We run a public transmission grid and inspect its overhead lines on foot and by helicopter. We invite tenders for an electric quadcopter survey drone that lives in unmanned docks along the line, flies a route by itself, lands and recharges.

1. Supply 200 aircraft a year.
2. With full payload, hover for at least 50 minutes in still air, then recharge in the dock within 40 minutes.
3. Weigh at most 8 kg at take-off.
4. Fit the dock's bay, 1.3 m square and 450 mm high, with the rotors turning.
5. Charge through the dock's four contacts. They close from front and rear on the landing gear, at the corners of a rectangle 302 mm wide and 390 mm long, 14 mm above the floor. The aircraft may stand either way round, and its contacts must be dead outside the dock.
6. Carry a payload of 0.5 kg: a stabilised 20 megapixel camera that looks straight down, 25 degrees above the horizon and 130 degrees to either side. Crews exchange it without tools.
7. Lift at least 1.8 times the take-off weight at full power, for gusts near towers.
8. Know its heading within 2 degrees beside live conductors, where a compass can't be trusted.
9. Survive a level landing at 1.8 m/s, with a sideways drag of a quarter of the load on each leg.
10. Fly in rain showers.
11. Let crews change batteries and swing the blades aside by hand, and replace blades and landing gear with hex keys.
12. Have a stop control on the aircraft, reachable clear of the rotors, that kills all drives on the ground. No failed contact in it may cut the power in flight.

The designer's answer:

**What the brief loads**

1. **Mass.** My budget is 6.1 kg, but the pieces add up to about 7.1 kg, an estimate until one is weighed. With the full 0.5 kg payload I size for 7.2 kg, or 17.7 N a rotor in hover. Full thrust and a hard landing are the two load cases.

**Fifty minutes in a 1.3 m bay**

2. **Four 534 mm propellers, 440 mm from the centre.** Neighbouring axes are 622 mm apart, which leaves 88 mm between discs and makes the aircraft 622 + 534 = 1,156 mm square. Hover power goes with one over diameter, so 15 inch propellers would need 1.4 times as much and empty the batteries in about 42 minutes. Propellers of 606 mm with the same gap would fill the bay from wall to wall.

3. **Direct-drive motors.** Hover takes about 0.4 N m at 3,200 rpm, 134 W a shaft. Four of these at 85% efficiency, plus some 25 W of electronics, come to about 660 W, or 685 W with full payload. The motors are rated for 0.6 N m and peak at 0.9. At 4,600 rpm each lifts about 17 x (4,600 / 3,200)² = 35 N; hubs are loaded to 37 N. A reducer would add mass and wear where the motor already has the torque.

4. **Two 12-cell packs of 44.4 V and 7.5 Ah, upright in the flanks.** Together they hold 666 Wh. One double pack under the belly would take the camera's place, and on the deck it would cover the receivers. In the flanks, each drops into a holder from above, on to a floating blade connector, and two thumb latches hold it.

**A frame that has to stay out of the rotors' frequencies**

5. **Carbon arm tubes, 28 by 24 mm.** Strength doesn't settle them: 37 N x 277 mm / 992 mm³ is 10 MPa at the root's mouth. Stiffness does. The rotors turn at 53 Hz in hover and 77 Hz at full thrust, and I estimate the arms' lowest mode at 83 Hz. Walls of 1.5 mm instead of 2 would leave it at 80 Hz. An aluminium tube has about a third of the modulus and would put that mode inside the working band.

6. **Two 1.5 mm aluminium plates, 49 mm apart.** Per millimetre of width they have 2 x 1.5 x 25.25² = 1,913 mm³ of bending stiffness, against 2.25 for one 3 mm plate of equal weight. This holds only if the plates can't shear past each other, so milled arm roots, twelve standoffs, two side braces and two cross braces tie them.

**Landing on the dock's contacts**

7. **Two fixed skids with sprung struts.** Each end of a skid has a rubber cap with a brass contact, which gives the dock's 302 by 390 mm rectangle. Like poles lie diagonally opposite, so half a turn changes nothing. Ideal diodes keep the contacts dead until docking.

8. **Nine millimetres of stroke.** Each strut slides against a polyurethane buffer of 80 N/mm with 40 N of preload. At 1.8 m/s the aircraft brings 12.2 J, its drop included. Four buffers alone take that in 8.3 mm and peak at 0.70 kN; the skids' bending and the rubber caps relieve them a little. With only 2 mm of give, a leg would see nearly 3 kN.

9. **Three screws in a triangle at each hip.** I rate a leg for 750 N with a drag of 0.3. That drag, 225 N at 219 mm, is 49 N m. Along the skid, the third screw stands 15.5 mm off the line of the other two and takes 3.2 kN; an M4 in A4-80 has 5.3 kN of proof load. Tightened to 3 N m it already holds about 3 / (0.2 x 4) = 3.75 kN, so the share it takes on top has still to be worked out. Two screws in a line would have only the flange's narrow half width as a lever.

**Camera and heading**

10. **Three direct-drive gimbal axes, each 0.05 N m rated and 0.10 peak.**
   - Pan: with the aircraft leaning 25 degrees, some 0.1 kg sits 50 mm behind the axis and asks 0.02 N m.
   - Roll: the tilt motor, 0.03 kg at 31 mm, asks 0.01 N m.
   - Tilt: a 0.14 kg camera 5 mm out of balance asks 0.007 N m.

   Pairs of 8 by 12 mm bearings carry each axis, and a 5 by 11 bearing carries the camera's far side. The pan arm is milled aluminium for stiffness. It passes the batteries at about 6 mm, less the sway on the dampers, which has to be measured.

11. **A three-lug bayonet on four silicone dampers.** A 40 N spring clamps a payload that weighs 4.9 N, and a pawl locks the turn. Spring pins carry power and data, so no plug is handled. Screws would need a tool.

12. **Two satellite antennas on masts, 362 mm apart.** A relative error of 5 mm gives 0.8 degrees of heading. Fore and aft on the deck, about 200 mm apart, it would give 1.4 and leave little margin. The masts stand on outriggers beside the batteries, 57 mm clear of the discs.

**Power, leads and the stop**

13. **Separate paths.** Each battery feeds the power board by its own 12 AWG pair, and fused 16 AWG pairs run inside the arms to 40 A controllers in the pods. Charging leads coil inside the struts, so they follow the stroke. Gimbal leads pass through hollow shafts, and hard stops keep them from winding up.

14. **A three-pole button in a well under the tail, about 100 mm clear of the discs.** Each battery has a pole of its own, and the third opens the charging path. The flight controller holds both batteries on from take-off to touchdown, so a bad contact in flight does nothing.

**Making 200 a year**

- Shell, cover, battery cases and heads: moulded PC-ABS, with draft and even walls. Blades are moulded in glass-filled nylon; at 1,600 a year they carry their tools best.
- Battery holders, masts, tees and most gimbal housings: sintered PA12, which allows undercuts without a mould.
- Plates, braces, outriggers and pod covers: laser-cut aluminium, drilled, tapped or grooved where needed.
- Arm roots, pods, leg spigots, hub yokes and pan arm: milled. Motor bases, bells and shafts: turned, for their bearing fits.
- Gaskets and cell pads: cut foam. Skid caps: pressed rubber. Power board and Hall sensor boards: FR4, to my own layout.
- Bought: carbon tubes, cut and drilled; motor stators and rotors; bearings, cells, electronic units, buffers and dampers.

**Assembly and service**

1. Fit nuts, roots, standoffs, cross braces and leg spigots to the lower plate.
2. Add radio, sensors, fan and power board, then the shell, the gimbal's mount and the computer.
3. Bond each pod to its tube in a jig, build the motor on it, and push the arm into its root.
4. Hold the upper plate 60 mm up, plug in both battery leads through the open bays, then lower and screw it.
5. Fit gaskets, masts, cover and legs.
6. Twist in the gimbal, insert the batteries, and fit the propellers last.

A skid comes off with both its struts after four M3 screws and two plugs, and a rotor's blades with two M3 screws. An arm's leads plug in under the upper plate, so changing an arm means lifting that plate.

**Check against the brief**

1. 200 a year: not shown yet. The processes suit the number, but makers must confirm their capacity, above all for 800 milled arm roots and 800 pods.
2. Hover: to be tested; 50 minutes takes 571 of 666 Wh. Charging: to be tested on the cells; 40 minutes needs 11 A an inlet, against 20 A fuses.
3. 8 kg: to be weighed; estimated at 7.2 kg, well over my own budget, and the tail boom and the frame's stiffening come on top. At 8 kg, hover would take about 665 of the 666 Wh and lift would fall to 1.78, so both additions must stay light.
4. Bay: met, 1,156 mm square in 1,300 and 403 mm high in 450.
5. Contacts: met in place (302 by 390 mm, 14 mm up) and polarity; that they stay dead outside the dock is to be tested.
6. Camera: range met, 90 degrees down, 30 up and 150 to either side, each 5 degrees short of its stop. A clear level view to the side is missed: at 90 degrees a front strut stands in the middle of the picture, and at 130 a battery covers its upper half. There the aircraft has to turn its nose to the line. Will you accept that? A clear view would take new places for legs and batteries.
7. Lift: to be tested; 140 N against 71 N is 2.0.
8. Heading: to be tested; 0.8 degrees expected.
9. Landing: to be tested; 8.3 of 9 mm. An outward drag bends a strut to (704 x 55 + 176 x 207) / 296 = 254 MPa, to be compared with the tube maker's strength. Touching down on one skid first could use up the stroke; that case must be calculated and may take longer buffers.
10. Rain: to be tested. Bays and battery sockets have gaskets, and so has the seam between cover and shell, where the cover's rain runs down and would get in. Arm roots and outriggers pass the shell with 0.5 mm of play, and the belly has drains for what enters there. The nose and tail vents have only mesh. The power board, the computer and the gimbal's bare boards get a protective coating (not in the model yet), with their contacts masked, as the vents must stay open for cooling and the gimbal's joints need gaps to turn.
11. Crew work: met. Thumb latches free the batteries, blades swing 104 degrees one way and 147 the other, and a 2 mm hex key removes blades and skids.
12. Stop: logic to be tested, reach missed. The button is clear of the discs, but they are only 88 mm apart, so a hand has to come in below them. It must move to the end of a low tail boom, past the discs' rear edge at 311 + 267 = 578 mm from the centre; the bay leaves 72 mm there. The boom's tube and its root in the frame have still to be worked out: the struts' 18 mm tube, 480 mm long with 20 g at its end, would swing at about 77 Hz, the rotors' full speed. The model that follows still lacks this boom and the stiffening of the frame, and I won't release it without both.

The weakest point is the 6 Hz between full rotor speed and the arms' estimated mode. The estimate can easily be out by more, so the frame must be made stiffer, which adds some mass. A tube alone, with 3 x 200,000 x 992 x 14 / 277³ = 392 N/mm under some 0.4 kg of pod, motor and propeller, would swing at 158 Hz, so the tubes make up only (83 / 158)² = 0.28 of the flex. A mode of 90 Hz allows (83 / 90)² = 0.85 of today's flex, so the other 0.72 must fall to 0.57; how it divides among plates, roots and pods has still to be worked out. A tap test on a built aircraft must then show the mode near 90 Hz and no higher, as the two blades of a rotor pass at 2 x 3,200 / 60 = 107 Hz in hover. The tees also stand only 3.9 mm off the ground, which suits a dock better than gravel.

design.py (build123d, millimetres) builds the pieces and their assembly, and ends with product, the parts list, where each made piece names the folder of its shop programs. Its other words: bodies: what moves as one, the first standing still; joins: how the copies of a body hold; joints: a tree, each at 0 in the pose drawn; holds_by: the pair that keeps a setting, or hand, or load; stops: copies that meet at the end of a range; springs: their two ends; cables: drawn only; order: each copy with the way it comes from, and how far; show: about six seconds of the product at work; yearly: how many are made in a year; spec: the ratings, loads, sizes and flows of such a product; drives: what moves each axis; tools: tool points with their payload; balances: it walks, flies, swims or balances. Part 1 of 4:

FILE: design.py
"""Long-endurance quadcopter survey drone. The nose points to -y; the aircraft's left is +x."""
from math import atan2, cos, degrees, hypot, radians, sin, sqrt, tan

from build123d import *


# ---- Sizes ------------------------------------------------------------------------------------------------------
# Layout
ROTOR_R, ARM_Z = 440, 245                       # motor axis from the centre; height of the arms
ARM_ANGLES = (-45, 45, 135, 225)                # front left, rear left, rear right, front right
HANDS = (-1, 1, -1, 1)                          # seen from above: 1 anticlockwise, -1 clockwise
PROP_ANGLES = (90, 90, 90, 90)                  # propellers to their arms, as parked
XT60_PITCH, XT30_PITCH, XT60_H, XT30_H, JST_H = 7.2, 5, 22, 15, 10  # plugs as mated
DRAFT = 0.6                                     # of moulded walls
CLEAR = {2: 2.4, 2.5: 2.9, 3: 3.4, 3.9: 4.3, 4: 4.5}    # clearance holes
PILOT = {2.2: 1.8, 2.9: 2.4}                    # pilot holes for tapping screws

# Body
BODY_HALF, FACET_R = 122, 143.5                 # flats and corner facets from the centre
BELLY_Z, SEAM_Z, BEVEL_Z, DECK_Z, BEVEL_IN = 215, 274, 276, 290, 8
SKIN, SKIN_PLAY, SKIN_HOLE = 1.6, 0.5, 3.8      # wall of shell and cover, their play on the frame, their M3 holes
VENT_COUNT, VENT_PITCH, VENT_W, VENT_H, VENT_Z = 15, 5.2, 2.6, 34, 249
PLATE_T, PLATE_IN, FRAME_GAP = 1.5, 2.2, 49     # frame plates
FLOOR_Z, CEILING_Z = ARM_Z - FRAME_GAP / 2, ARM_Z + FRAME_GAP / 2
UNDER_Z, SHELF_Z = FLOOR_Z - PLATE_T, CEILING_Z + PLATE_T
ROOT_IN, ROOT_OUT = 81, 114                     # x and y of the arm roots' screws
BRACE_T, BRACE_BAR, BRACE_EYE, BRACE_TAP = 4, 3, (5.5, 8), 5.5   # the braces between the plates
SIDE_BRACE, SIDE_BRACE_FOOT, CROSS_BRACE = (55.4, 88), 4.5, (51, 43.5)   # x and y of their ends; y of a side brace's middle screws
CORNER_WINDOWS = [(74, 58), (108, 58), (108, 75), (93, 75)], [(62, 96), (68, 86), (73, 104), (62, 104)]   # lightening, where the plates carry little
WAIST_WINDOW = [(22, 54), (31, 54), (45, 84), (35, 84)]                 # and in each quarter of the upper plate
DECK_WINDOW, NOSE_WINDOW, TAIL_WINDOW = [(22, 90), (38, 108)], [(4, -58), (24, -76), (24, -93)], [(4, 54), (17, 64), (17, 85)]   # their left halves
HOLDER_POSTS = [(x, y) for x in (67, 113) for y in (-52, 52)]
SKIN_POST = (52, 108)                           # standoffs that carry shell and cover
BAY_X, BAY_Y, TOWER_X = 59.3, 45.7, 43          # outside of a battery holder
COVER_RECESS, COVER_POST = 6.5, 15               # for the heads of the cover's screws; the standoffs under them
LIMITER_D, SHELL_BOSS_D, M3_WASHER_T = 5, 9, 0.5    # metal sleeves take the screws' clamp through the shell's bosses
BAY_GASKET, SOCKET_GASKET = (3, 4), (35, 2)    # width and free thickness; half length and free thickness
GASKET_SEAT = 0.75 * SOCKET_GASKET[1]
SEAM_GASKET = (4.4, 6, 0.4)                     # free width and height; squeeze against the walls of shell and cover
PRESS_HOLE = 4.2                                # for self-clinching M3 nuts and standoffs
BUTTON_D, BUTTON_WELL = 12, (20, 5)             # the stop button lies 2 mm inside a well of this width and depth

# Arm root, tube and pod
TUBE_D, TUBE_WALL, TUBE_L, ROOT_GRIP = 28, 2, 250, 40
ROOT_SEAT, POD_SLEEVE_SEAT = TUBE_D + 0.1, TUBE_D + 0.2   # room for the tube's tolerance, and for epoxy
COLLAR_D, COLLAR_L, PANEL_W, PANEL_T = 31, 20, 48, 3
ROOT_L, ROOT_BORE, KEEL_W, POST_W, POST_X = 33, 26, 8, 7, (-9.5, -1.8)
EAR_W, EAR_Z, PINCH_Z, PINCH_X, SLIT, SLIT_X, SLIT_END = 12, -23.5, -19.5, (7.5, 15.5), 2, 1, -4
LOCATOR_X, LOCATOR, DOG = -12, (4, 14), (2.5, 2.5)   # the screw that keeps the motor upright: place, thread and length, dog point
HEEL_X, ROOT_STOP, PIN_HOLE = -7, COLLAR_L - ROOT_GRIP - 0.2, 3.05   # second screw in the lower keel; shoulder for the tube; the pod pin's hole
POD_D, POD_TOP, POD_BOTTOM, POD_WALL, POD_DECK = 64, 12, -10, 1.5, 2
POD_GROOVES, POD_GROOVE_W, POD_GROOVE_IN = (-4, 3), 2, 0.5
NECK_X, NECK_W, NECK_D, SLEEVE_D, SLEEVE_X, CONE_X = -35, 30, 20, 31, -95, -63
POD_PIN_X, WIRE_BORE = -80, 15
POD_SEAT, POD_SCREW_R, POD_BOSS_D, POD_TAP, POD_COVER_T = -7, 27.6, 6.2, 7, 1
ESC_SIZE, ESC_SCREW_Y = (24, 50, 9), 17
TUBE_START = FACET_R + COLLAR_L - ROOT_GRIP
POD_GRIP = TUBE_START + TUBE_L - ROTOR_R - SLEEVE_X

# Rotor motor: 6210 outrunner, 24 slots and 28 poles; heights from its mounting face
MOTOR_D, RING_Z, BELL_RIM_Z, BELL_TOP, BELL_BOSS_D = 67, (4, 23.5), 25.5, 31, 22
RING_BORE, BELL_UNDER, BELL_WEB, BELL_RECESS = 65, 21.5, 27, (22, 61, 2.2)
BASE_D, BASE_FLATS, BASE_T, BASE_PILOT_D, BASE_TUBE_D = 32, 24, 6.5, 17, 20
MOTOR_PCD, PHASE_R, PHASE_D = 25, 22.5, 9       # four M3 on 25 mm, the usual motor face; the phase leads' hole in the pod
STATOR_D, STATOR_Z, BEARING_696, BEARING_Z = 62, (8, 18), (6, 15, 5), (1, 16)
SHAFT_D, SHAFT_PILOT_D, SHAFT_HEAD_D, SHAFT_TAP = 6, 4, 7, 7
SHAFT_END, PRELOAD_T = BEARING_Z[0], 0.5        # the retaining washer seats on the shaft; a wave washer, as fitted, preloads each pair of bearings
BELL_WINDOWS, BELL_WINDOW_R, BELL_WINDOW_W = 6, 22.5, 14

# Folding propeller, 21 inch
PROP_R, PIVOT_X, HUB_D, HUB_END_D, YOKE_T, HUB_GAP, HUB_PLATE_T = 267, 21, 22, 16, 4, 6, 2.5
HUB_SCREW_Y, PIVOT_D, WASHER_T = 6, 8, 0.5      # two M3 at 12 mm, the usual propeller face
BLADE_ROOT_D, BLADE_ROOT_T, BLADE_EDGE = 17, 4.4, 0.9
FOLD_BACK, FOLD_FORWARD = 104, 147              # a blade folds until it meets the yoke or the plate
# Sections from the pivot: x, leading edge (y, z), trailing edge (y, z), thickness, camber
BLADE_ROWS = [(7, (8, 0), (-8, 0), 4, 0), (11, (8.3, 0), (-11, 0), 4.2, 0), (19, (9.2, 0.9), (-28, -3.6), 4.2, 1), (32, (10, 2), (-37, -6.5), 4.2, 2.2), (PROP_R - PIVOT_X, (4, 5), (-17, 3), 1.8, 1)]
AEROFOIL = [(1, 0), (0.7, 0.6), (0.4, 0.97), (0.18, 0.93), (0.05, 0.55)]  # chord and thickness, as shares

# Landing gear
SKID_X, SKID_L, STRUT_Y, SPLAY, LEG_D, LEG_WALL = 151, 380, ROOT_IN, 16, 18, 1.5
CAP_D, CAP_L, CAP_END, CONTACT_D, CONTACT_T, CONTACT_STEM = 28, 38, 5, 17, 1.5, 6
SKID_Z, STRUT_L = CAP_D / 2, 181
TEE_D, TEE_RISE, TEE_L, TEE_H, TEE_SOCKET_D, TEE_EAR, TEE_EAR_Y, TEE_EAR_T = 21.5, 0.7, 36, 42, 22, 13, 12, 6
KEEPER, KEEPER_EAR = (-LEG_D / 2, 30), 17       # the screw that keeps a strut in its tee: x and z; the width of its ear
STROKE, STRUT_PLAY, BUFFER, BUFFER_PRELOAD, BUFFER_SEAT_L = 9, 0.4, (12, 4, 40), 0.5, 10   # a strut slides in its tee against a buffer
SPIGOT_SHOULDER, SPIGOT_L, SPIGOT_SCREW, SPIGOT_FLANGE, SPIGOT_STEPS, SPIGOT_BORE, SPIGOT_HOLLOW = 12, 25, 17, 6, (-5.8, 18), 5, (9, 25)
SPIGOT_BOSS, KEEL_EAR, POST_EAR, EAR_BLEND = (4.5, LEG_D / 2 + 0.5), KEEL_W / 2, POST_W / 2, 7   # x and radius of a spigot's boss; the radii of its flange
KEEL_SCREW = (4, 14)                            # two hold each spigot to its arm root's lower keel: thread and length
SKID_HOLE, BULLET_L = 4, 14                     # way for the charging lead; each half of the hip's connector
HIP_X = SKID_X - (UNDER_Z - SKID_Z) * tan(radians(SPLAY))
LEG_L = (UNDER_Z - SKID_Z) / cos(radians(SPLAY))
STRUT_START = LEG_L - SPIGOT_SHOULDER - STRUT_L
TEE_FLOOR = STRUT_START - STROKE
BUFFER_TOP = TEE_FLOOR + BUFFER[2] - BUFFER_PRELOAD
BULLET_Z = LEG_L - SPIGOT_SHOULDER - SPIGOT_L

# Battery; heights from the deck
PACK_X, PACK_T, PACK_W, HEAD_L = 62, 60, 86, 20
PACK_BOTTOM, PACK_GROOVE, PACK_TOP, PACK_EAVE, PACK_SEAM = -173, -116, 37, 25, 3
RAIL_H, LATCH_W, LATCH_ROOT, LATCH_T, NICHE_Y = 2.6, 12, 26, 2.2, 38
PACK_WALL, PAD_T, CELL, CELL_Z, BMS_Z, BMS_W, CATCH_Z = 1.5, 6, (3.9, 77, 173), -167.5, 14, 72, -3.1
EDGE_PAD, FOOT_PAD, TOP_PAD, TOP_PAD_Y, TAB_Y = (44, 150, 4), (44, 75, 5), (40, 10, 12), 27, 14   # foam round the cells, as cut
TONGUE, GLUE_GAP, FLANK_STEP, HEAD_ROOF = (1, 3), 0.1, (0.8, -13), 33.6   # the bonded seam's tongue; the case's thicker flank behind the latches
RAIL_PLAY, GUIDE_PLAY, FUNNEL, PLUNGER, PLUNGER_AT = 0.5, 0.2, 3, (6, 7), (39.5, -63.5)   # the holder's guides
PLUG_X, PLUG, SOCKET, SOCKET_SCREW_Y, SOCKET_SEAT = -HEAD_L / 2, (8, 36), (12, 46), 27, -5

# Antenna masts
MAST_X, MAST_D, MAST_H, ANTENNA_D, ANTENNA_H = 181, 26, 82, 24, 46
OUTRIGGER_T, OUTRIGGER_TIP, OUTRIGGER_BAR, OUTRIGGER_SIDE = 4, (188, 43), 6, (49, 57.5)
MAST_SCREW_Y, MAST_DECK, SMA_D = 8.5, 4, 6.35   # SMA thread 1/4-36
COAX_WAY, COAX_GROOVE = [(MAST_X, 0), (152, 47), (125, 53), (115, 58.5)], (2, 1.6)  # groove under the outrigger

# Gimbal; its three axes meet at GIMBAL
GIMBAL = (0, -84, 115)                          # so far forward that the pan arm swings 6 mm clear of the batteries
PAN_RANGE, ROLL_RANGE, TILT_RANGE = (-155, 155), (-45, 45), (-95, 35)   # from stop to stop
PAN_STOP, ROLL_STOP, TILT_STOP, STOP_HALF, STOP_DEPTH = (18.4, 21), (16.5, 18.5), (18.5, 21), 7, 2   # the lugs' radii, half angle and reach
MOUNT_SQUARE, DAMPER_AT, DAMPER_D, DAMPER_H = 60, (38, 20), 14, 15
GIMBAL_PLATE, GIMBAL_PLATE_T, MOUNT_Z = (90, 74), 1.5, 195
BOWL_D, BOWL_FOOT_D, BOWL_H, BAYONET_D, BAYONET_H, LUG_R, BAYONET_TURN = 62, 48, 12.5, 44, 5, 25.5, 35
LUGS = [(90, 10), (210, 15), (330, 10)]         # place and half width in degrees; the wide one keys the bayonet
PAWL_R, PAWL_AT, PAWL_H, PAWL_ARM, PAWL_TAB = (27.3, 30.3), (86, 94), 0.8, (26.5, 2.4, 144), 43   # arm: inner radius, thickness, root
CAP_TOP, BAYONET_SPRING, SOCKET_EAR_X, CONTACTS_D, CONTACTS_H = 12, (44.8, 38, 2), 35, 24, 5
CONTACT_RINGS, CONTACT_LAND, CONTACT_PILOT = (5.5, 9.5), (3, 72), (4, 3, 0.3)   # four pins on each radius; a land's width and angle; the pilot's diameter, reach and play
PAN_FACE, ROLL_FACE, TILT_FACE = MOUNT_Z - GIMBAL[2], 59, 39   # the stators' faces from the centre
BARREL_D, TILT_BARREL_D, IDLER_D, LINK_W, YOKE_H, YOKE_IN, YOKE_BACK = 37, 46, 34, 16, 37, 34, 37
YOKE_BULGE, PAN_DISC, PAN_BAND, PAN_RIB_Y, PAN_BLEND = (24, 3), 4, (7, 9), 7, 3.2   # where the yoke thickens, and by how much; the pan arm's disc, its band at top and back
PAN_KNEES = ((39, 32), (35, 31))                # y of the upper and z of the lower bend, outside and inside
PAN_CHANNEL, PAN_WAY = (5, 16), [(0, 51.8), (32.4, 51.8), (51, 27)]   # the cables' channel: width and diameter of its cutter, and that cutter's way
PAN_BORE, PAN_BORE_AT, PAN_BORE_LEAN, PAN_BORE_L = 4.5, (63.4, 12), 25, 15   # from the roll motor's back up to the channel
CAMERA_W, CAMERA_H, CAMERA_R, CAMERA_Y, BEZEL_T, LENS_RING_D, LENS_RING_Y, GLASS_D = 66, 59, 21, (-18, 20), 5, 57, -25, 40
CAMERA_WALL, BEZEL_SCREW, MODULE_SCREW_X, IDLER_SCREW_Z = 1.5, (12.5, 21.5), 11, 9
CAMERA_SINK, SINK_BASE, GAP_PAD, KEY_HOLE = (40, 32, 11), 2.5, (16, 26), 4.2
CONTROLLER_Z, CONTROLLER_SCREW_X, IDLER_SEAT = 6, 17.5, (11.05, 5.5)
IDLER_PIN_L, IDLER_PIN_IN, IDLER_PIN_ROOM = 14, 6.5, 1   # the idler pin, its bonded length, and the room past its end
CONTROLLER_TOP, CAP_SEAT = CONTROLLER_Z + 1.2, 2.8
# Gimbal motor: 2604 outrunner, 12 slots and 14 poles; heights from its stator's face
GM_D, GM_L, GM_BASE_D, GM_FLANGE, GM_TUBE_D, GM_SHOULDER_D, GM_HUB_UNDER = 32, 16, 30, 3.5, 14, 16, 12.5
GM_STATOR_D, GM_STATOR_Z, GM_RING_Z, GM_RING_BORE, GM_SHAFT_BORE = 26, (7, 11), (6, 14), 30.4, 5
GM_BASE_R, GM_HUB_R, GM_LEAD_D, GM_CABLE_D, BEARING_128, GM_BEARING_Z = 11.5, 8, 3, 8, (8, 12, 2.5), (1.5, 9.5)
HALL_D, HALL_BORE, HALL_T, GM_POLES, BEARING_685 = GM_BASE_D, GM_SHOULDER_D + 0.4, 0.8, 14, (5, 11, 5)

# Electronics
BOARD_Z, BOARD_T = UNDER_Z + 8, 1.6
POWER_BOARD, POWER_SCREW = (106, 82), (49, 36)
PLUG_ROW, XT60_X, XT30_X, CHARGE_X, FIVE_VOLT_X, TWELVE_VOLT_X, SIGNAL_X = 35, 46, 34, 21, 8, 21, 5
FIVE_VOLT_UNIT, RADIO_UNIT, GIMBAL_UNIT = (25.4, 25.4, 9.9), (13.7, 23.8, 10.2), (33, 22.9, 10.4)   # converters: 1 x 1 inch, DIP 16, sixteenth brick
FIVE_VOLT_UNIT_AT, RADIO_UNIT_AT, GIMBAL_UNIT_AT = (6.3, 17.7), (-14.3, 17.4), (24, -15.1)
BRICK_PINS = (13.97, 7.62)                      # corner pins of a DOSA sixteenth brick, from its middle
COMPUTER_Y, COMPUTER, COMPUTER_SCREW, SINK_Y = -74, (84, 56), (38, 24), -10
FAN, FAN_T, FAN_HOLES, FAN_Y, FAN_Z, FAN_SHEET, FAN_FOOT = 40, 10, 32, -108.5, 26.5, 1.5, (12, 10)
FAN_BRACKET = (44, 16, 47)                      # width, foot and height
RADIO_AT, LANDING_AT, RANGER_AT, RECEIVER_AT, TRACKER_AT = (0, 64), (-29, 100), (29, 100), (0, -72), (0, 72)
RADIO_SCREW_X, SENSOR_SCREW_X, RECEIVER_SCREW_X, BUTTON_AT = 23, 13, 25, (0, 102)
HARNESS_SLOT_X, HARNESS_SLOT, HARNESS_PITCH = 32, (7, 26), 2.4
FEED_D, FEED_LOOPS, FEED_X = 3.5, (12.5, 16.2), (54.5, 48)   # a battery's 12 AWG pair: half heights of its service loops; x past the XT60 and past the side brace
AERIAL, AERIAL_X = (10, 36, 0.3), 65            # film antennas on the shell's walls, outside the metal frame


# ---- Features ---------------------------------------------------------------------------------------------------
CENTRE = [(0, 0)]


def polar(r, count, start=0):
    return [(r * cos(radians(start + 360 * k / count)), r * sin(radians(start + 360 * k / count))) for k in range(count)]


def quad(x, y, about=(0, 0)):
    return [(about[0] + i * x, about[1] + j * y) for i, j in ((1, -1), (1, 1), (-1, 1), (-1, -1))]


def pair(x, y=0, about=(0, 0)):
    return [(about[0] + i * x, about[1] + i * y) for i in (-1, 1)]


def station(axis, a0, a1):
    """The sketch plane of a feature that runs from a0 to a1 along x (drawn in y, z), y (x, z), z (x, y) or a plane's normal."""
    if isinstance(axis, Plane):
        return axis.offset(a0)
    return {"x": Plane.YZ.offset(a0), "y": Plane.XZ.offset(-a1), "z": Plane.XY.offset(a0)}[axis]


def rounds(d, a0, a1, at=CENTRE, axis="z", mode=Mode.ADD):
    with BuildSketch(station(axis, a0, a1)) as outline:
        with Locations(*at):
            Circle(d / 2)
    extrude(outline.sketch, a1 - a0, mode=mode)


def holes(d, a0, a1, at=CENTRE, axis="z"):
    rounds(d, a0, a1, at, axis, Mode.SUBTRACT)


def blocks(w, h, a0, a1, at=CENTRE, r=0, axis="z", mode=Mode.ADD):
    with BuildSketch(station(axis, a0, a1)) as outline:
        with Locations(*at):
            RectangleRounded(w, h, r) if r else Rectangle(w, h)
    extrude(outline.sketch, a1 - a0, mode=mode)


def pockets(w, h, a0, a1, at=CENTRE, r=0, axis="z"):
    blocks(w, h, a0, a1, at, r, axis, Mode.SUBTRACT)


def spokes(r0, r1, w, z0, z1, count, start=0, mode=Mode.ADD):
    with BuildSketch(Plane.XY.offset(z0)) as outline:
        with PolarLocations((r0 + r1) / 2, count, start):
            Rectangle(r1 - r0, w)
    extrude(outline.sketch, z1 - z0, mode=mode)


def anticlockwise(points):
    area = sum(a[0] * b[1] - b[0] * a[1] for a, b in zip(points, [*points[1:], points[0]]))
    return points if area > 0 else points[::-1]


def figure(points, plane=Plane.XY):
    """A closed outline through points; a third number rounds that corner."""
    with BuildSketch(plane) as outline:
        Polygon(*[p[:2] for p in anticlockwise(points)], align=None)
        for x, y, r in (p for p in points if len(p) == 3):
            fillet(outline.vertices().sort_by_distance((x, y, 0))[0], r)
    return outline.sketch


def prism(points, a0, a1, axis="z", mode=Mode.ADD):
    plane = station(axis, a0, a1)
    extrude(figure(points, plane), a1 - a0, dir=plane.z_dir, mode=mode)


def drafted(outline, wide, narrow, axis="z", mode=Mode.ADD):
    """A moulded feature: outline (points, or a sketch) holds at wide, and it tapers by the draft toward narrow."""
    plane = station(axis, wide, wide)
    sketch = figure(outline, plane) if isinstance(outline, list) else plane * outline
    for face in sketch.faces():
        add(Solid.extrude_taper(face if face.normal_at().dot(plane.z_dir) * (narrow - wide) > 0 else -face, plane.z_dir * (narrow - wide), DRAFT), mode=mode)


def oblong(u0, u1, v0, v1, r=0):
    return [(u, v, r) if r else (u, v) for u, v in ((u0, v0), (u1, v0), (u1, v1), (u0, v1))]


def both_sides(half):
    return half + [(-p[0], *p[1:]) for p in half[::-1]]


def circles(d, at):
    with BuildSketch() as outline:
        with Locations(*at):
            Circle(d / 2)
    return outline.sketch


def turned(profile, on=Plane.XY, mode=Mode.ADD):
    """Revolves (radius, height) about the plane's normal."""
    revolve(figure(profile, Plane(on.origin, on.x_dir, -on.y_dir)), Axis(on.origin, on.z_dir), mode=mode)


def sector(radii, z0, z1, start, end, on=Plane.XY, mode=Mode.ADD):
    """Part of a ring about the plane's normal, from one angle to another."""
    first = on.x_dir.rotate(Axis((0, 0, 0), on.z_dir), start)
    revolve(figure(oblong(*radii, z0, z1), Plane(on.origin, first, first.cross(on.z_dir))), Axis(on.origin, on.z_dir), end - start, mode=mode)


def hexagon(flats, z0, z1):
    prism(polar(flats / sqrt(3), 6), z0, z1)


def lobes(row):
    """The outline round circles (x, radius) that lie in a row, joined by tangents."""
    with BuildSketch() as outline:
        for x, r in row:
            with Locations((x, 0)):
                Circle(r)
        for (x0, r0), (x1, r1) in zip(row, row[1:]):
            s = (r0 - r1) / (x1 - x0)
            c = sqrt(1 - s * s)
            Polygon((x0 + r0 * s, -r0 * c), (x1 + r1 * s, -r1 * c), (x1 + r1 * s, r1 * c), (x0 + r0 * s, r0 * c), align=None)
    return outline.sketch


def bars(way, width, z0, z1, mode=Mode.ADD, axis="z"):
    """A round-ended bar, or groove, along the points of way."""
    with BuildSketch(station(axis, z0, z1)) as outline:
        for (x0, y0), (x1, y1) in zip(way, way[1:]):
            with Locations(((x0 + x1) / 2, (y0 + y1) / 2)):
                SlotCenterToCenter(hypot(x1 - x0, y1 - y0), width, rotation=degrees(atan2(y1 - y0, x1 - x0)))
    extrude(outline.sketch, z1 - z0, mode=mode)


def octagon(inset):
    a = BODY_HALF - inset
    b = (FACET_R - inset) * sqrt(2) - a
    return [(a, -b), (a, b), (b, a), (-b, a), (-a, b), (-a, -b), (-b, -a), (b, -a)]


def bays(x, y, wide, narrow):
    """Cuts both flanks open from x outward."""
    for i in (-1, 1):
        drafted(oblong(i * x, i * 160, -y, y), wide, narrow, mode=Mode.SUBTRACT)


# ---- Frame ------------------------------------------------------------------------------------------------------
ROOT_INNER, ROOT_OUTER = quad(ROOT_IN, ROOT_IN), quad(ROOT_OUT, ROOT_IN) + quad(ROOT_IN, ROOT_OUT)
ROOT_KEEL = (ROOT_IN * sqrt(2) - FACET_R, 0)
ROOT_POSTS = [((ROOT_IN + ROOT_OUT) / sqrt(2) - FACET_R, i * (ROOT_OUT - ROOT_IN) / sqrt(2)) for i in (-1, 1)]
HEELS, LOCATORS = polar(FACET_R + HEEL_X, 4, ARM_ANGLES[0]), polar(FACET_R + LOCATOR_X, 4, ARM_ANGLES[0])
SIDE_BRACE_ENDS, SIDE_BRACE_FEET = quad(*SIDE_BRACE), quad(SIDE_BRACE[0], SIDE_BRACE_FOOT)
CROSS_BRACE_FEET, CROSS_BRACE_TOPS = quad(*CROSS_BRACE), pair(0, CROSS_BRACE[1])
BAY_POSTS = [(i * x, i * y) for i in (1, -1) for x, y in HOLDER_POSTS]
SKIN_POSTS = quad(*SKIN_POST)
COVER_SCREWS = ROOT_INNER + SKIN_POSTS
MOUNT_SCREWS = quad(MOUNT_SQUARE / 2, MOUNT_SQUARE / 2, GIMBAL[:2])
BOARD_POSTS = quad(*POWER_SCREW) + quad(*COMPUTER_SCREW, (0, COMPUTER_Y))
FAN_SCREWS = pair(FAN_FOOT[0], 0, (0, FAN_Y + FAN_FOOT[1]))
UNIT_SCREWS = pair(RADIO_SCREW_X, 0, RADIO_AT) + pair(SENSOR_SCREW_X, 0, LANDING_AT) + pair(SENSOR_SCREW_X, 0, RANGER_AT)
CHARGE_AT, FIVE_VOLT_AT = pair(CHARGE_X, PLUG_ROW), pair(FIVE_VOLT_X, PLUG_ROW)
(GIMBAL_PLUG, RADIO_PLUG), (SENSE_PLUG, STOP_PLUG) = pair(-TWELVE_VOLT_X, PLUG_ROW), pair(-SIGNAL_X, PLUG_ROW)
XT60_AT, XT30_AT = pair(XT60_X), [*quad(XT30_X, PLUG_ROW), *CHARGE_AT, GIMBAL_PLUG]
JST_AT = [*FIVE_VOLT_AT, RADIO_PLUG, SENSE_PLUG, STOP_PLUG]
SHELL_H = SEAM_Z - BELLY_Z
FLARE = SHELL_H * tan(radians(DRAFT))                                  # the shell is this much wider at its rim
DAMPER_Z = GIMBAL_PLATE_T + DAMPER_H                                   # underside of the upper gimbal plate, from the lower one's
MOUNT_TOP = MOUNT_Z + DAMPER_Z + GIMBAL_PLATE_T
FRAME_SCREWS = ROOT_INNER + ROOT_OUTER + BAY_POSTS + SKIN_POSTS


def frame_plate(quarters, halves):
    """What both plates share; their waists between the bays stay whole, since each arm's moment crosses there to the arm opposite."""
    with BuildPart() as plate:
        prism([(*p, 3) for p in octagon(PLATE_IN)], 0, PLATE_T)
        pockets(100, 2 * BAY_Y + 0.6, 0, PLATE_T, pair(BAY_X + 49.7), r=2)
        holes(CLEAR[3], 0, PLATE_T, FRAME_SCREWS)
        holes(CLEAR[2.5], 0, PLATE_T, SIDE_BRACE_ENDS)
        for window in [[(i * x, j * y) for x, y in quarter] for quarter in quarters for i, j in quad(1, 1)] + [both_sides(half) for half in halves]:
            prism([(*p, 3) for p in window], 0, PLATE_T, mode=Mode.SUBTRACT)
    return plate.part


def make_lower_plate():
    with BuildPart() as plate:
        add(frame_plate(CORNER_WINDOWS, [NOSE_WINDOW, TAIL_WINDOW]))    # the gimbal's leads rise through the nose window
        holes(CLEAR[3], 0, PLATE_T, FAN_SCREWS)
        holes(CLEAR[KEEL_SCREW[0]], 0, PLATE_T, ROOT_INNER + HEELS)
        holes(CLEAR[2.5], 0, PLATE_T, UNIT_SCREWS + SIDE_BRACE_FEET + CROSS_BRACE_FEET)
        holes(PRESS_HOLE, 0, PLATE_T, MOUNT_SCREWS + BOARD_POSTS)
        holes(7, 0, PLATE_T, quad(HIP_X, STRUT_Y))                      # charging leads
        holes(17, 0, PLATE_T, [LANDING_AT, RANGER_AT])                  # the belly sensors look through
        holes(BUTTON_WELL[0] + 4.5, 0, PLATE_T, [BUTTON_AT])
    return plate.part


def make_upper_plate():
    with BuildPart() as plate:
        add(frame_plate([*CORNER_WINDOWS, WAIST_WINDOW], [DECK_WINDOW, [(x, -y) for x, y in DECK_WINDOW]]))
        pockets(40, SOCKET[1] + 2, 0, PLATE_T, pair(PACK_X + PLUG_X - SOCKET[0] / 2 + 19.5), r=3)   # the battery sockets' leads pass
        holes(CLEAR[4], 0, PLATE_T, LOCATORS)
        holes(CLEAR[2.5], 0, PLATE_T, pair(RECEIVER_SCREW_X, 0, RECEIVER_AT) + CROSS_BRACE_TOPS)
        pockets(*HARNESS_SLOT, 0, PLATE_T, pair(HARNESS_SLOT_X), r=3)   # leads to the flight controller
    return plate.part


# A brace is drawn flat, with y up; each corner is (x, 1) at the upper plate or (x, -1) at the lower
SIDE_BRACE_WAY = [(-SIDE_BRACE[1], -1), (-SIDE_BRACE[1], 1), (-SIDE_BRACE_FOOT, -1), (SIDE_BRACE_FOOT, -1), (SIDE_BRACE[1], 1), (SIDE_BRACE[1], -1)]
CROSS_BRACE_WAY = [(-CROSS_BRACE[0], -1), (0, 1), (CROSS_BRACE[0], -1)]


def brace(way):
    """Keeps the plates from shearing, so that they bend and twist as one box."""
    top, (wide, high) = FRAME_GAP / 2, BRACE_EYE
    with BuildPart() as frame:
        bars([(x, side * (top - BRACE_BAR / 2 - 0.5)) for x, side in way], BRACE_BAR, -BRACE_T / 2, BRACE_T / 2)
        blocks(wide, high, -BRACE_T / 2, BRACE_T / 2, [(x, side * (top - high / 2)) for x, side in way], r=0.5)
        for x, side in way:
            holes(2.5, *sorted((side * top, side * (top - BRACE_TAP))), [(x, 0)], "y")
    return frame.part


def make_side_brace():
    return brace(SIDE_BRACE_WAY)


def make_cross_brace():
    return brace(CROSS_BRACE_WAY)


def make_arm_root():
    """Stands between the plates; x runs out along the arm from the corner facet."""
    top = FRAME_GAP / 2
    with BuildPart() as root:
        with BuildSketch(Plane.YZ.offset(-ROOT_L)) as inner:            # socket and keels
            Circle(COLLAR_D / 2)
            Rectangle(KEEL_W, FRAME_GAP)
            fillet([v for v in inner.vertices() if abs(abs(v.X) - KEEL_W / 2) < 0.1 and abs(v.Y) < top - 1], 4.5)
        extrude(amount=ROOT_L)
        blocks(PANEL_W, FRAME_GAP, -PANEL_T, 0, axis="x")
        blocks(2 * ROOT_POSTS[1][1] + POST_W, FRAME_GAP, -PANEL_T, POST_X[1], axis="x")
        blocks(POST_W, POST_W, *POST_X, quad(ROOT_POSTS[1][1], top - POST_W / 2), axis="x")
        with BuildSketch(Plane.YZ) as outer:                            # collar and pinch ears
            Circle(COLLAR_D / 2)
            with Locations((0, EAR_Z / 2)):
                RectangleRounded(EAR_W, -EAR_Z, 2)
            fillet([v for v in outer.vertices() if abs(abs(v.X) - EAR_W / 2) < 0.1 and v.Y > PINCH_Z], 3.2)
        extrude(amount=COLLAR_L)
        bore = ROOT_SEAT / 2
        turned([(0, -ROOT_L), (ROOT_BORE / 2, -ROOT_L), (ROOT_BORE / 2, ROOT_STOP), (bore, ROOT_STOP), (bore, COLLAR_L - 0.4), (bore + 0.4, COLLAR_L), (0, COLLAR_L)], Plane.YZ, Mode.SUBTRACT)
        pockets(SLIT, 40, EAR_Z, SLIT_END, [(SLIT_X + SLIT / 2, 0)])
        pockets(COLLAR_L, SLIT, EAR_Z, 0, [(SLIT_X + 1 + COLLAR_L / 2, 0)])
        holes(CLEAR[3], 0, EAR_W, [(x, PINCH_Z) for x in PINCH_X], "y")
        holes(3, -EAR_W, 0, [(x, PINCH_Z) for x in PINCH_X], "y")
        holes(3, -top, top, [ROOT_KEEL, *ROOT_POSTS])
        holes(KEEL_SCREW[0], -top, 0, [ROOT_KEEL, (HEEL_X, 0)])
        holes(LOCATOR[0], 0, top, [(LOCATOR_X, 0)])
    return root.part


def shell_body(wall=0):
    with BuildPart() as body:
        drafted(octagon(wall - FLARE), SHELL_H, wall)
        if not wall:
            chamfer(body.edges().group_by(Axis.Z)[0], 0.8)
            rounds(SHELL_BOSS_D, MOUNT_TOP - BELLY_Z, 0, MOUNT_SCREWS + CENTRE)   # feet for the gimbal's plate, and the gate's pad
    return body.part


def button_well(wall=0):
    """The hollow that guards the stop button, or with wall its outside"""
    r, deep = BUTTON_WELL[0] / 2 + wall, BUTTON_WELL[1] + wall
    with BuildPart() as well:
        turned([(0, 0), (r + 0.2, 0), (r, deep, 0.8 + wall / 2), (0, deep)], Plane((*BUTTON_AT, 0)))
    return well.part


def make_shell():
    """The tub round the frame; z = 0 is the belly."""
    plate, side, notch = UNDER_Z - BELLY_Z, BODY_HALF + 1, PANEL_W / 2 + SKIN_PLAY + FLARE
    with BuildPart() as shell:
        add(shell_body())
        add(shell_body(SKIN), mode=Mode.SUBTRACT)
        rounds(SHELL_BOSS_D, SKIN, plate, SKIN_POSTS + MOUNT_SCREWS)
        holes(LIMITER_D + 0.3, -5, plate, SKIN_POSTS + MOUNT_SCREWS)
        bays(BAY_X - SKIN_PLAY - FLARE, BAY_Y + SKIN_PLAY + FLARE, SHELL_H, 0)
        bays(BODY_HALF - 10, OUTRIGGER_SIDE[1] + SKIN_PLAY, SHELL_H, SHELF_Z - BELLY_Z - 0.3)   # the outriggers pass
        for angle in ARM_ANGLES:
            drafted(oblong(FACET_R - 5, FACET_R + 5, -notch, notch), SHELL_H, FLOOR_Z - BELLY_Z - SKIN_PLAY, Plane(Rot(0, 0, angle)), Mode.SUBTRACT)
        slots = [((k - VENT_COUNT // 2) * VENT_PITCH, VENT_Z - BELLY_Z) for k in range(VENT_COUNT)]
        pockets(VENT_W, VENT_H, -side, 4 - side, slots, axis="y")
        pockets(VENT_W, VENT_H, side - 4, side, slots, axis="y")        # air outlet
        add(button_well(SKIN))
        add(button_well(), mode=Mode.SUBTRACT)
        holes(BUTTON_D + 0.3, 0, BUTTON_WELL[1] + SKIN, [BUTTON_AT])
        holes(6, 0, SKIN, SIDE_BRACE_ENDS)                              # drains, through which a key reaches the side braces' screws
        pockets(12, 2 * SIDE_BRACE_FOOT + 6, 0, SKIN, pair(SIDE_BRACE[0] + 3), r=2.5)
        holes(17, 0, SKIN, [GIMBAL[:2], LANDING_AT, RANGER_AT])
        for hip, hand in zip(HIPS, HIP_HANDS):
            extrude(Pos(0, 0, -UNDER_Z) * hip * spigot_outline(hand, SKIN_PLAY), SKIN, mode=Mode.SUBTRACT)
    return shell.part


def cover_body(wall=0):
    rim, high, slope = BEVEL_Z - SEAM_Z - wall / 4, DECK_Z - SEAM_Z - wall, BEVEL_IN / (DECK_Z - BEVEL_Z)
    with BuildPart() as body:
        prism(octagon(wall - FLARE), 0, rim)
        extrude(figure(octagon(wall - FLARE), Plane.XY.offset(rim)), high - rim, taper=degrees(atan2(slope, 1)))
        bays(TOWER_X - SKIN_PLAY - wall, BAY_Y + SKIN_PLAY + wall, DECK_Z - SEAM_Z, 0)
    return body.part


def make_cover():
    """The faceted lid, which carries no load of the frame; z = 0 is its seam with the shell."""
    high, seat, notch, (near, far) = DECK_Z - SEAM_Z, SHELF_Z + COVER_POST - SEAM_Z, PANEL_W / 2 + SKIN_PLAY, OUTRIGGER_SIDE
    with BuildPart() as cover:
        add(cover_body())
        add(cover_body(SKIN), mode=Mode.SUBTRACT)
        for angle in ARM_ANGLES:                                        # tongues over the arm roots
            drafted(oblong(FACET_R + FLARE - SKIN, FACET_R + FLARE, -notch, notch), 0, CEILING_Z - SEAM_Z + SKIN_PLAY, Plane(Rot(0, 0, angle)))
        pockets(10, far - near + 2 * SKIN_PLAY, 0, SHELF_Z + OUTRIGGER_T + SKIN_PLAY - SEAM_Z, quad(BODY_HALF, (near + far) / 2))   # the outriggers pass
        rounds(COVER_RECESS + 3.5, seat, high, COVER_SCREWS)
        holes(SKIN_HOLE, seat, high, COVER_SCREWS)
        holes(COVER_RECESS, high - 2, high, COVER_SCREWS)
    return cover.part


TOWER = [(-RAIL_PLAY, BAY_Y), (TOWER_X - PACK_X, BAY_Y, 1.5), (TOWER_X - PACK_X, -BAY_Y, 1.5), (-RAIL_PLAY, -BAY_Y)]
SOCKET_ROOM = (SOCKET[0] + 0.6, 2 * SOCKET_SCREW_Y + 6.6)
PLUNGERS = pair(PLUNGER_AT[0], 0, (0, PLUNGER_AT[1]))


def make_battery_holder():
    """Lines a bay and carries the battery's socket and catches; the origin is the battery's, at the deck."""
    back, tower, face, out = BAY_X - PACK_X, TOWER_X - PACK_X, -RAIL_PLAY, BODY_HALF - PACK_X
    side, groove, rib, posts = PACK_W / 2 + 0.3, PACK_W / 2 + RAIL_H + GUIDE_PLAY, BAY_Y + 2.6, [(x - PACK_X, y) for x, y in HOLDER_POSTS]
    belly, floor, ceiling, shelf, seam = (z - DECK_Z for z in (BELLY_Z, FLOOR_Z, CEILING_Z, SHELF_Z, SEAM_Z))
    latch_floor = CATCH_Z - 8
    with BuildPart() as holder:
        prism([(back, -BAY_Y, 1.8), (out, -BAY_Y), (out, BAY_Y), (back, BAY_Y, 1.8)], belly, seam)
        prism(oblong(back, posts[0][0] + 1.5, -rib, rib), floor, ceiling)   # the backs of the rails' grooves
        prism(oblong(posts[2][0] - 1.4, posts[2][0] + 1.4, -rib, rib), floor, ceiling)
        for i in (-1, 1):                                               # the flanks are thinned between their ribs
            pockets(posts[2][0] - posts[0][0] - 5, FRAME_GAP - 2, *sorted((i * (BAY_Y - 1), i * BAY_Y)), [((posts[0][0] + posts[2][0]) / 2, (floor + ceiling) / 2)], r=2, axis="y")
        rounds(10.6, ceiling - 6, ceiling, posts)                       # eyes round the standoffs
        holes(7, ceiling - 6, ceiling, posts)
        prism(TOWER, shelf, 0)                                          # the upper plate slides in under the tower, and carries it
        blocks(9, 9, face - PLUNGER[1], face, PLUNGERS, r=2, axis="x")  # two plungers keep the rails on the grooves' outer faces
        holes(PLUNGER[0] + 0.15, face - PLUNGER[1], face, PLUNGERS, "x")
        holes(PLUNGER[0] + 0.9, face - 1, face, PLUNGERS, "x")
        # The bay and the rails' grooves, with funnels at their mouths
        prism(both_sides([(side, belly), (side, seam - 2.5), (side + 1.2, seam)]), face, out, "x", Mode.SUBTRACT)
        prism([(face, belly), (PACK_SEAM, belly), (PACK_SEAM, ceiling), (PACK_SEAM + FUNNEL, seam), (face, seam)], -groove, groove, "y", Mode.SUBTRACT)
        prism([(face, -2), (face, 0), (face - 1, 0)], -BAY_Y, BAY_Y, "y", Mode.SUBTRACT)
        prism(oblong(face - 1, face, -32, 32), belly, ceiling, mode=Mode.SUBTRACT)
        # The tower is shut round the socket
        prism(oblong(tower + 2, back, -side, side), ceiling, SOCKET_SEAT - 9, mode=Mode.SUBTRACT)
        prism(oblong(tower, face, -SOCKET_GASKET[0], SOCKET_GASKET[0]), -GASKET_SEAT, 0, mode=Mode.SUBTRACT)
        pockets(*SOCKET_ROOM, SOCKET_SEAT, 0, [(PLUG_X, 0)], r=2)
        pockets(SOCKET_ROOM[0], SOCKET[1] + 0.6, ceiling, 0, [(PLUG_X, 0)])
        holes(PILOT[2.2], SOCKET_SEAT - 8.2, SOCKET_SEAT, pair(0, SOCKET_SCREW_Y, (PLUG_X, 0)))
        for i in (-1, 1):
            prism(oblong(tower + 2, face, i * (NICHE_Y + 0.6), i * side), latch_floor, 0, mode=Mode.SUBTRACT)
            prism(oblong(tower + 2, back - 0.5, i * side, i * BAY_Y), latch_floor, CATCH_Z + 0.4, mode=Mode.SUBTRACT)   # the hooks catch under these bridges
    return holder.part


def make_socket_gasket():
    """Seals the battery's head round its plug."""
    half, thick = SOCKET_GASKET
    with BuildPart() as gasket:
        prism(oblong(TOWER_X - PACK_X, -RAIL_PLAY - 0.5, 0.1 - half, half - 0.1), 0, thick)
        pockets(PLUG[0] + 3, PLUG[1] + 3, 0, thick, [(PLUG_X, 0)], r=2)
    return gasket.part


def bay_gasket_outline():
    (x, y, r), wide, end = TOWER[1], BAY_GASKET[0], BODY_HALF - PLATE_IN - PACK_X
    return [(end, y + wide), (x - wide, y + wide, r), (x - wide, -y - wide, r), (end, -y - wide), (end, -y), (x, -y, r), (x, y, r), (end, y)]

def make_bay_gasket():
    """Lies between the upper plate and the cover's skirt, and leads the deck's rain out along the bay."""
    with BuildPart() as gasket:
        prism(bay_gasket_outline(), 0, BAY_GASKET[1])
    return gasket.part


def make_seam_gasket():
    """Lies on the upper plate's edge, against the walls of shell and cover, and closes the tail's or the nose's half of their seam."""
    wide, high, squeeze = SEAM_GASKET
    edge = SKIN - FLARE - squeeze
    with BuildPart() as gasket:
        prism(octagon(edge), 0, high)
        prism(octagon(edge + wide), 0, high, mode=Mode.SUBTRACT)
        prism(oblong(-130, 130, -130, OUTRIGGER_SIDE[1] + SKIN_PLAY), 0, high, mode=Mode.SUBTRACT)
        holes(6.4, 0, 2, ROOT_OUTER)                                    # room for the frame screws' heads
    return gasket.part


OUTRIGGER_HOLES = HOLDER_POSTS + pair(MAST_SCREW_Y, 0, (MAST_X, 0))


def make_outrigger():
    """Carries a mast outside the battery, which rocks at about 80 Hz, between the rotors' 53 Hz and the blades' 107; drawn about the aircraft's centre."""
    inner, (near, far), (tip, half), bar, knee = HOLDER_POSTS[1][0], OUTRIGGER_SIDE, OUTRIGGER_TIP, OUTRIGGER_BAR, BODY_HALF + 3
    with BuildPart() as frame:
        side = [(inner - 5, near, 2), (inner - 5, far, 2), (knee, far), (tip, half, 2)]
        window = [(tip - bar, half - bar + 0.5, 2), (knee + 5, near)]
        mirrored = lambda points: [(p[0], -p[1], *p[2:]) for p in points[::-1]]
        prism(side + mirrored(side) + mirrored(window) + window, 0, OUTRIGGER_T)
        rounds(MAST_D, 0, OUTRIGGER_T, [(MAST_X, 0)])
        bars([(COAX_WAY[1][0], -COAX_WAY[1][1]), *COAX_WAY[:2]], bar - 1, 0, OUTRIGGER_T)
        holes(CLEAR[3], 0, OUTRIGGER_T, OUTRIGGER_HOLES)
        holes(9, 0, OUTRIGGER_T, [(MAST_X, 0)])
        bars(mirrored(COAX_WAY) + COAX_WAY[1:], COAX_GROOVE[0], 0, COAX_GROOVE[1], Mode.SUBTRACT)
    return frame.part


def make_mast():
    r, seat = MAST_D / 2, MAST_H - MAST_DECK
    with BuildPart() as mast:
        turned([(5, 0), (r - 1, 0), (r, 2), (r, MAST_H - 1.5), (ANTENNA_D / 2, MAST_H), (6.5, MAST_H), (6.5, seat + 2), (3.4, seat + 2), (3.4, seat - 2), (r - 1.3, seat - 2), (r - 1.3, 9), (5, 9)])
        prism(polar(8.4 / sqrt(3), 6), seat - 2, seat, mode=Mode.SUBTRACT)   # keeps the jack from turning
        holes(PILOT[2.9], 0, 9, pair(MAST_SCREW_Y))
    return mast.part


def make_fan_bracket():
    """The origin is the foot of the face that the fan lies on"""
    t, (wide, foot, high) = FAN_SHEET, FAN_BRACKET
    with BuildPart() as bracket:
        prism([(0, 0, 2 * t), (foot, 0), (foot, t), (t, t, t), (t, high), (0, high)], -wide / 2, wide / 2, "x")
        holes(FAN - 4, 0, t, [(0, FAN_Z)], "y")
        holes(CLEAR[3.9], 0, t, quad(FAN_HOLES / 2, FAN_HOLES / 2, (0, FAN_Z)), "y")
        holes(PRESS_HOLE, 0, t, pair(FAN_FOOT[0], 0, (0, FAN_FOOT[1])))
    return bracket.part


def make_power_board():
    """Distribution board with fuses, converters and charging switches"""
    with BuildPart() as board:
        blocks(*POWER_BOARD, 0, BOARD_T, r=4)
        holes(3.2, 0, BOARD_T, quad(*POWER_SCREW))
        holes(4.5, 0, BOARD_T, [pin for at in XT60_AT for pin in pair(0, XT60_PITCH / 2, at)])
        holes(2.7, 0, BOARD_T, [pin for at in XT30_AT for pin in pair(XT30_PITCH / 2, 0, at)])
        holes(1.8, 0, BOARD_T, quad(*BRICK_PINS, GIMBAL_UNIT_AT)[2:])
    return board.part


# ---- Arm --------------------------------------------------------------------------------------------------------
TUBE_LOCATOR, TUBE_PIN = FACET_R + LOCATOR_X - TUBE_START, ROTOR_R + POD_PIN_X - TUBE_START
MOTOR_SCREWS, POD_SCREWS, YOKE_SCREWS = polar(MOTOR_PCD / 2, 4, 45), polar(POD_SCREW_R, 3), pair(0, HUB_SCREW_Y)


def make_arm_tube():
    """Stock carbon tube, which comes cut and with both holes drilled in one set-up, so any arm fits any root and nothing is drilled through a thread.
    The pod is bonded in a jig that holds the tube by its locating hole and the motor's face level.
    On the braced frame the arms' lowest mode is about 83 Hz; the rotors turn at 53 Hz in hover and 77 Hz at full thrust."""
    with BuildPart() as tube:
        rounds(TUBE_D, 0, TUBE_L, axis="x")
        holes(TUBE_D - 2 * TUBE_WALL, 0, TUBE_L, axis="x")
        holes(DOG[0] + 0.1, 0, TUBE_D, [(TUBE_LOCATOR, 0)])
        holes(PIN_HOLE, -TUBE_D, 0, [(TUBE_PIN, 0)])
    return tube.part


def pod_outline(neck_x, inset=0):
    """The pod from above, with its neck reaching to neck_x."""
    with BuildSketch() as outline:
        Circle(POD_D / 2 - inset)
        with Locations((neck_x / 2, 0)):
            Rectangle(-neck_x, NECK_W - 2 * inset)
        fillet([v for v in outline.vertices() if v.X > NECK_X + 1 and abs(v.Y) > 1], 7 + inset)
    return outline.sketch


def pod_room():
    """The speed controller's room, with three bosses for the cover"""
    with BuildSketch() as room:
        Circle(POD_D / 2 - POD_WALL)
        with Locations(*POD_SCREWS):
            Circle(POD_BOSS_D / 2, mode=Mode.SUBTRACT)
        fillet([v for v in room.vertices() if abs(hypot(v.X, v.Y) - POD_D / 2 + POD_WALL) < 0.01], 3.2)
    return room.sketch


def sleeve_outside():
    r = SLEEVE_D / 2
    return [(r - 0.5, SLEEVE_X), (r, SLEEVE_X + 0.5), (r, CONE_X), (NECK_D / 2 - 0.1, NECK_X)]


def sleeve_inside():
    bore, stop = POD_SLEEVE_SEAT / 2, SLEEVE_X + POD_GRIP
    return [(bore + 0.5, SLEEVE_X), (bore, SLEEVE_X + 0.5), (bore, stop), (bore - 0.8, stop), (bore - 0.8, CONE_X + 3), (WIRE_BORE / 2, NECK_X + 1), (WIRE_BORE / 2, -20)]


def make_pod():
    """Motor pod with its sleeve; the origin is where the axes of arm and motor cross."""
    roof = POD_TOP - POD_DECK
    with BuildPart() as pod:
        extrude(Pos(0, 0, POD_BOTTOM) * pod_outline(NECK_X), POD_TOP - POD_BOTTOM)
        for z in POD_GROOVES:
            extrude(Pos(0, 0, z) * (pod_outline(NECK_X - 1, -0.5) - pod_outline(NECK_X - 1, POD_GROOVE_IN)), POD_GROOVE_W, dir=(0, 0, 1), mode=Mode.SUBTRACT)
        turned([(0, SLEEVE_X), *sleeve_outside(), (0, NECK_X)], Plane.YZ)
        extrude(Pos(0, 0, POD_SEAT) * pod_room(), roof - POD_SEAT, mode=Mode.SUBTRACT)
        holes(POD_D - 2 * POD_WALL, POD_BOTTOM, POD_SEAT)
        turned([(0, SLEEVE_X), *sleeve_inside(), (0, sleeve_inside()[-1][1])], Plane.YZ, Mode.SUBTRACT)
        holes(2.5, POD_SEAT, POD_SEAT + POD_TAP, POD_SCREWS)
        holes(CLEAR[3], roof, POD_TOP, MOTOR_SCREWS)
        holes(BASE_PILOT_D + 0.1, roof, POD_TOP)
        holes(PHASE_D, roof, POD_TOP, [(0, PHASE_R)])           # phase leads
        holes(PIN_HOLE, -SLEEVE_D, 0, [(POD_PIN_X, 0)])                 # the pin ends flush with the tube's bore, clear of the leads
    return pod.part


def make_pod_cover():
    """Closes the pod and cools the speed controller"""
    with BuildPart() as cover:
        rounds(POD_D - 2 * POD_WALL - 0.4, 0, POD_COVER_T)
        holes(CLEAR[2.5], 0, POD_COVER_T, POD_SCREWS + pair(0, ESC_SCREW_Y))
        holes(3, 0, POD_COVER_T, quad(19, 9))                           # drains
    return cover.part


def motor_base_outside():
    pilot, foot, tube, top = BASE_PILOT_D / 2, BASE_D / 2, BASE_TUBE_D / 2 - 0.02, BEARING_Z[1] + BEARING_696[2]
    return [(pilot - 0.3, -1.5), (pilot, -1.2), (pilot, 0), (foot, 0), (foot, BASE_T), (tube, BASE_T), (tube, top - 0.5), (tube - 0.5, top)]


def motor_base_inside():
    seat, (low, high), wide = BEARING_696[1] / 2 - 0.005, BEARING_Z, BEARING_696[2]   # seats 15 N7
    return [(seat + 0.3, high + wide), (seat, high + wide - 0.3), (seat, high), (seat - 1, high), (seat - 1, low + wide), (seat, low + wide), (seat, -1.2), (seat + 0.3, -1.5)]


def make_motor_base():
    with BuildPart() as base:
        turned(motor_base_outside() + motor_base_inside())
        spokes(BASE_FLATS / 2, BASE_D, BASE_D, 0, BASE_T, 4, mode=Mode.SUBTRACT)
        holes(3, 0, BASE_T, MOTOR_SCREWS)
    return base.part


def bell_outside():
    r, spigot, boss = MOTOR_D / 2, RING_BORE / 2 - 0.02, BELL_BOSS_D / 2
    return [(spigot - 0.3, BELL_UNDER), (spigot, BELL_UNDER + 0.3), (spigot, RING_Z[1]), (r, RING_Z[1]), (r, BELL_RIM_Z - 0.8),
            (r - 0.8, BELL_RIM_Z), (r - 3, BELL_RIM_Z), (boss + 3, BELL_WEB), (boss, BELL_WEB), (boss, BELL_TOP - 0.4), (boss - 0.4, BELL_TOP)]


def bell_window():
    with BuildSketch() as window:
        SlotArc(Edge.make_circle(BELL_WINDOW_R, start_angle=-7, end_angle=7), BELL_WINDOW_W)
    return window.sketch


def make_motor_bell():
    """Balanced with its magnet ring, by dots of epoxy in the windows."""
    head = SHAFT_HEAD_D / 2 + 0.25
    with BuildPart() as bell:
        turned(bell_outside() + [(head, BELL_TOP), (head, BELL_TOP - 1.5), (SHAFT_D / 2, BELL_TOP - 1.5), (SHAFT_D / 2, BELL_UNDER)])
        for k in range(BELL_WINDOWS):
            extrude(Rot(0, 0, 360 * k / BELL_WINDOWS) * bell_window(), BELL_TOP, both=True, mode=Mode.SUBTRACT)
        turned(oblong(BELL_RECESS[0] / 2, BELL_RECESS[1] / 2, BELL_UNDER, BELL_UNDER + BELL_RECESS[2]), mode=Mode.SUBTRACT)
        holes(3, BELL_UNDER, BELL_TOP, YOKE_SCREWS)
    return bell.part


def shaft_outside():
    """6 g6, a sliding fit in the bearings, and 0.03 tight in the bell."""
    r, tight, pilot, head, end = SHAFT_D / 2 - 0.004, SHAFT_D / 2 + 0.015, SHAFT_PILOT_D / 2 - 0.02, SHAFT_HEAD_D / 2, SHAFT_END
    top, seat = BELL_TOP + YOKE_T + HUB_GAP + HUB_PLATE_T, BELL_UNDER
    return [(r - 0.3, end), (r, end + 0.3), (r, seat), (tight, seat + 0.5), (tight, BELL_TOP - 1.5),
            (head, BELL_TOP - 1.5), (head, BELL_TOP - 0.2), (pilot, BELL_TOP - 0.2), (pilot, top - 0.4), (pilot - 0.4, top)]


def make_motor_shaft():
    outside = shaft_outside()
    with BuildPart() as shaft:
        turned([(0, outside[0][1]), *outside, (0, outside[-1][1])])
        holes(3, outside[0][1], outside[0][1] + SHAFT_TAP)              # for the retaining screw
    return shaft.part


HUB_LOBES = [(-PIVOT_X, HUB_END_D / 2), (0, HUB_D / 2), (PIVOT_X, HUB_END_D / 2)]


def make_hub_yoke():
    with BuildPart() as yoke:
        extrude(lobes(HUB_LOBES), YOKE_T)
        rounds(PIVOT_D, YOKE_T, YOKE_T + HUB_GAP, pair(PIVOT_X))
        holes(3, 0, YOKE_T + HUB_GAP, pair(PIVOT_X))
        holes(SHAFT_PILOT_D, 0, YOKE_T)
        holes(CLEAR[3], 0, YOKE_T, YOKE_SCREWS)
    return yoke.part


def make_hub_plate():
    with BuildPart() as plate:
        extrude(lobes(HUB_LOBES), HUB_PLATE_T)
        holes(CLEAR[3], 0, HUB_PLATE_T, pair(PIVOT_X))
        holes(SHAFT_PILOT_D + 0.4, 0, HUB_PLATE_T)
        holes(4, 0, HUB_PLATE_T, YOKE_SCREWS)                           # a key reaches the yoke's screws
    return plate.part


def mean_line(row, c):
    """The point (y, z) of a section at a share c of its chord."""
    _, (y0, z0), (y1, z1), _, camber = row
    return y0 + (y1 - y0) * c, z0 + (z1 - z0) * c + 4 * camber * c * (1 - c)


def blade_section(row, hand):
    x, (y0, z0), _, thick, _ = row
    side = lambda way: [(hand * y, z + way * (BLADE_EDGE * min(1, 0.5 + 5 * c) + t * (thick - BLADE_EDGE)) / 2) for c, t in AEROFOIL for y, z in [mean_line(row, c)]]
    points = side(1) + [(hand * y0, z0)] + side(-1)[::-1]
    with BuildSketch(Plane.YZ.offset(x)) as section:
        with BuildLine():
            Spline(*points)
            Line(points[-1], points[0])
        make_face()
    return section.sketch


def blade(hand):
    """Weighed and paired within 0.05 g."""
    r, t = BLADE_ROOT_D / 2, BLADE_ROOT_T / 2
    with BuildPart() as shape:
        loft([blade_section(row, hand) for row in BLADE_ROWS], ruled=True)
        rounds(BLADE_ROOT_D, -t, t)
        blocks(r + 2, BLADE_ROOT_D, -t, t, [((r + 2) / 2, 0)])
        holes(PIVOT_D + 0.25, -t, t)
        pockets(2, r, -t, t, [(-r - 0.8, 0)])                           # land for the gate
    return shape.part


def make_anticlockwise_blade():
    return blade(1)


def make_clockwise_blade():
    return blade(-1)


# ---- Landing gear -----------------------------------------------------------------------------------------------
# At 750 N the skid's bending and the caps' rubber use 3.4 of the 3.9 mm under the tees; with a side load of 0.3 in any direction, struts and spigots stay under 330 MPa.
FLANKS = [Rot(0, 0, 0), Rot(0, 0, 180)]
HIPS = [flank * Pos(HIP_X, y, UNDER_Z) for flank in FLANKS for y in (-STRUT_Y, STRUT_Y)]
HIP_HANDS = (-1, 1, -1, 1)                      # the side, along a hip's y, toward which its arm root's keel runs
SPIGOT_KEEL, SPIGOT_POST = (ROOT_IN - HIP_X, 0), (ROOT_OUT - HIP_X, 0)
SPIGOT_HEEL = (HEELS[1][0] - HIP_X, HEELS[1][1] - STRUT_Y)
STRUT_PLANE = Plane(Rot(0, -SPLAY, 0))


def keel_screws(hand=1):
    return [SPIGOT_KEEL, (SPIGOT_HEEL[0], hand * SPIGOT_HEEL[1])]


def spigot_body(play=0):
    return lobes([(x, r + play) for x, r in ((SPIGOT_KEEL[0], KEEL_EAR), SPIGOT_BOSS, (SPIGOT_POST[0], POST_EAR))])


def spigot_outline(hand=1, play=0):
    """The flange: two ears lie across the skid; a third, under the keel's heel, takes the moment along it, and a web joins that one to the post's."""
    (u, v), (middle, boss), body = keel_screws(hand)[1], SPIGOT_BOSS, spigot_body(play)
    webs = [Pos(x, 0) * Rot(0, 0, degrees(atan2(v, u - x))) * lobes([(0, r + play), (hypot(u - x, v), KEEL_EAR + play)]) for x, r in (SPIGOT_BOSS, (SPIGOT_POST[0], POST_EAR))]
    with BuildSketch() as outline:
        add([body, *webs])
        fillet(outline.vertices().sort_by_distance((middle - boss, hand * boss, 0))[0], EAR_BLEND - play)
    return outline.sketch
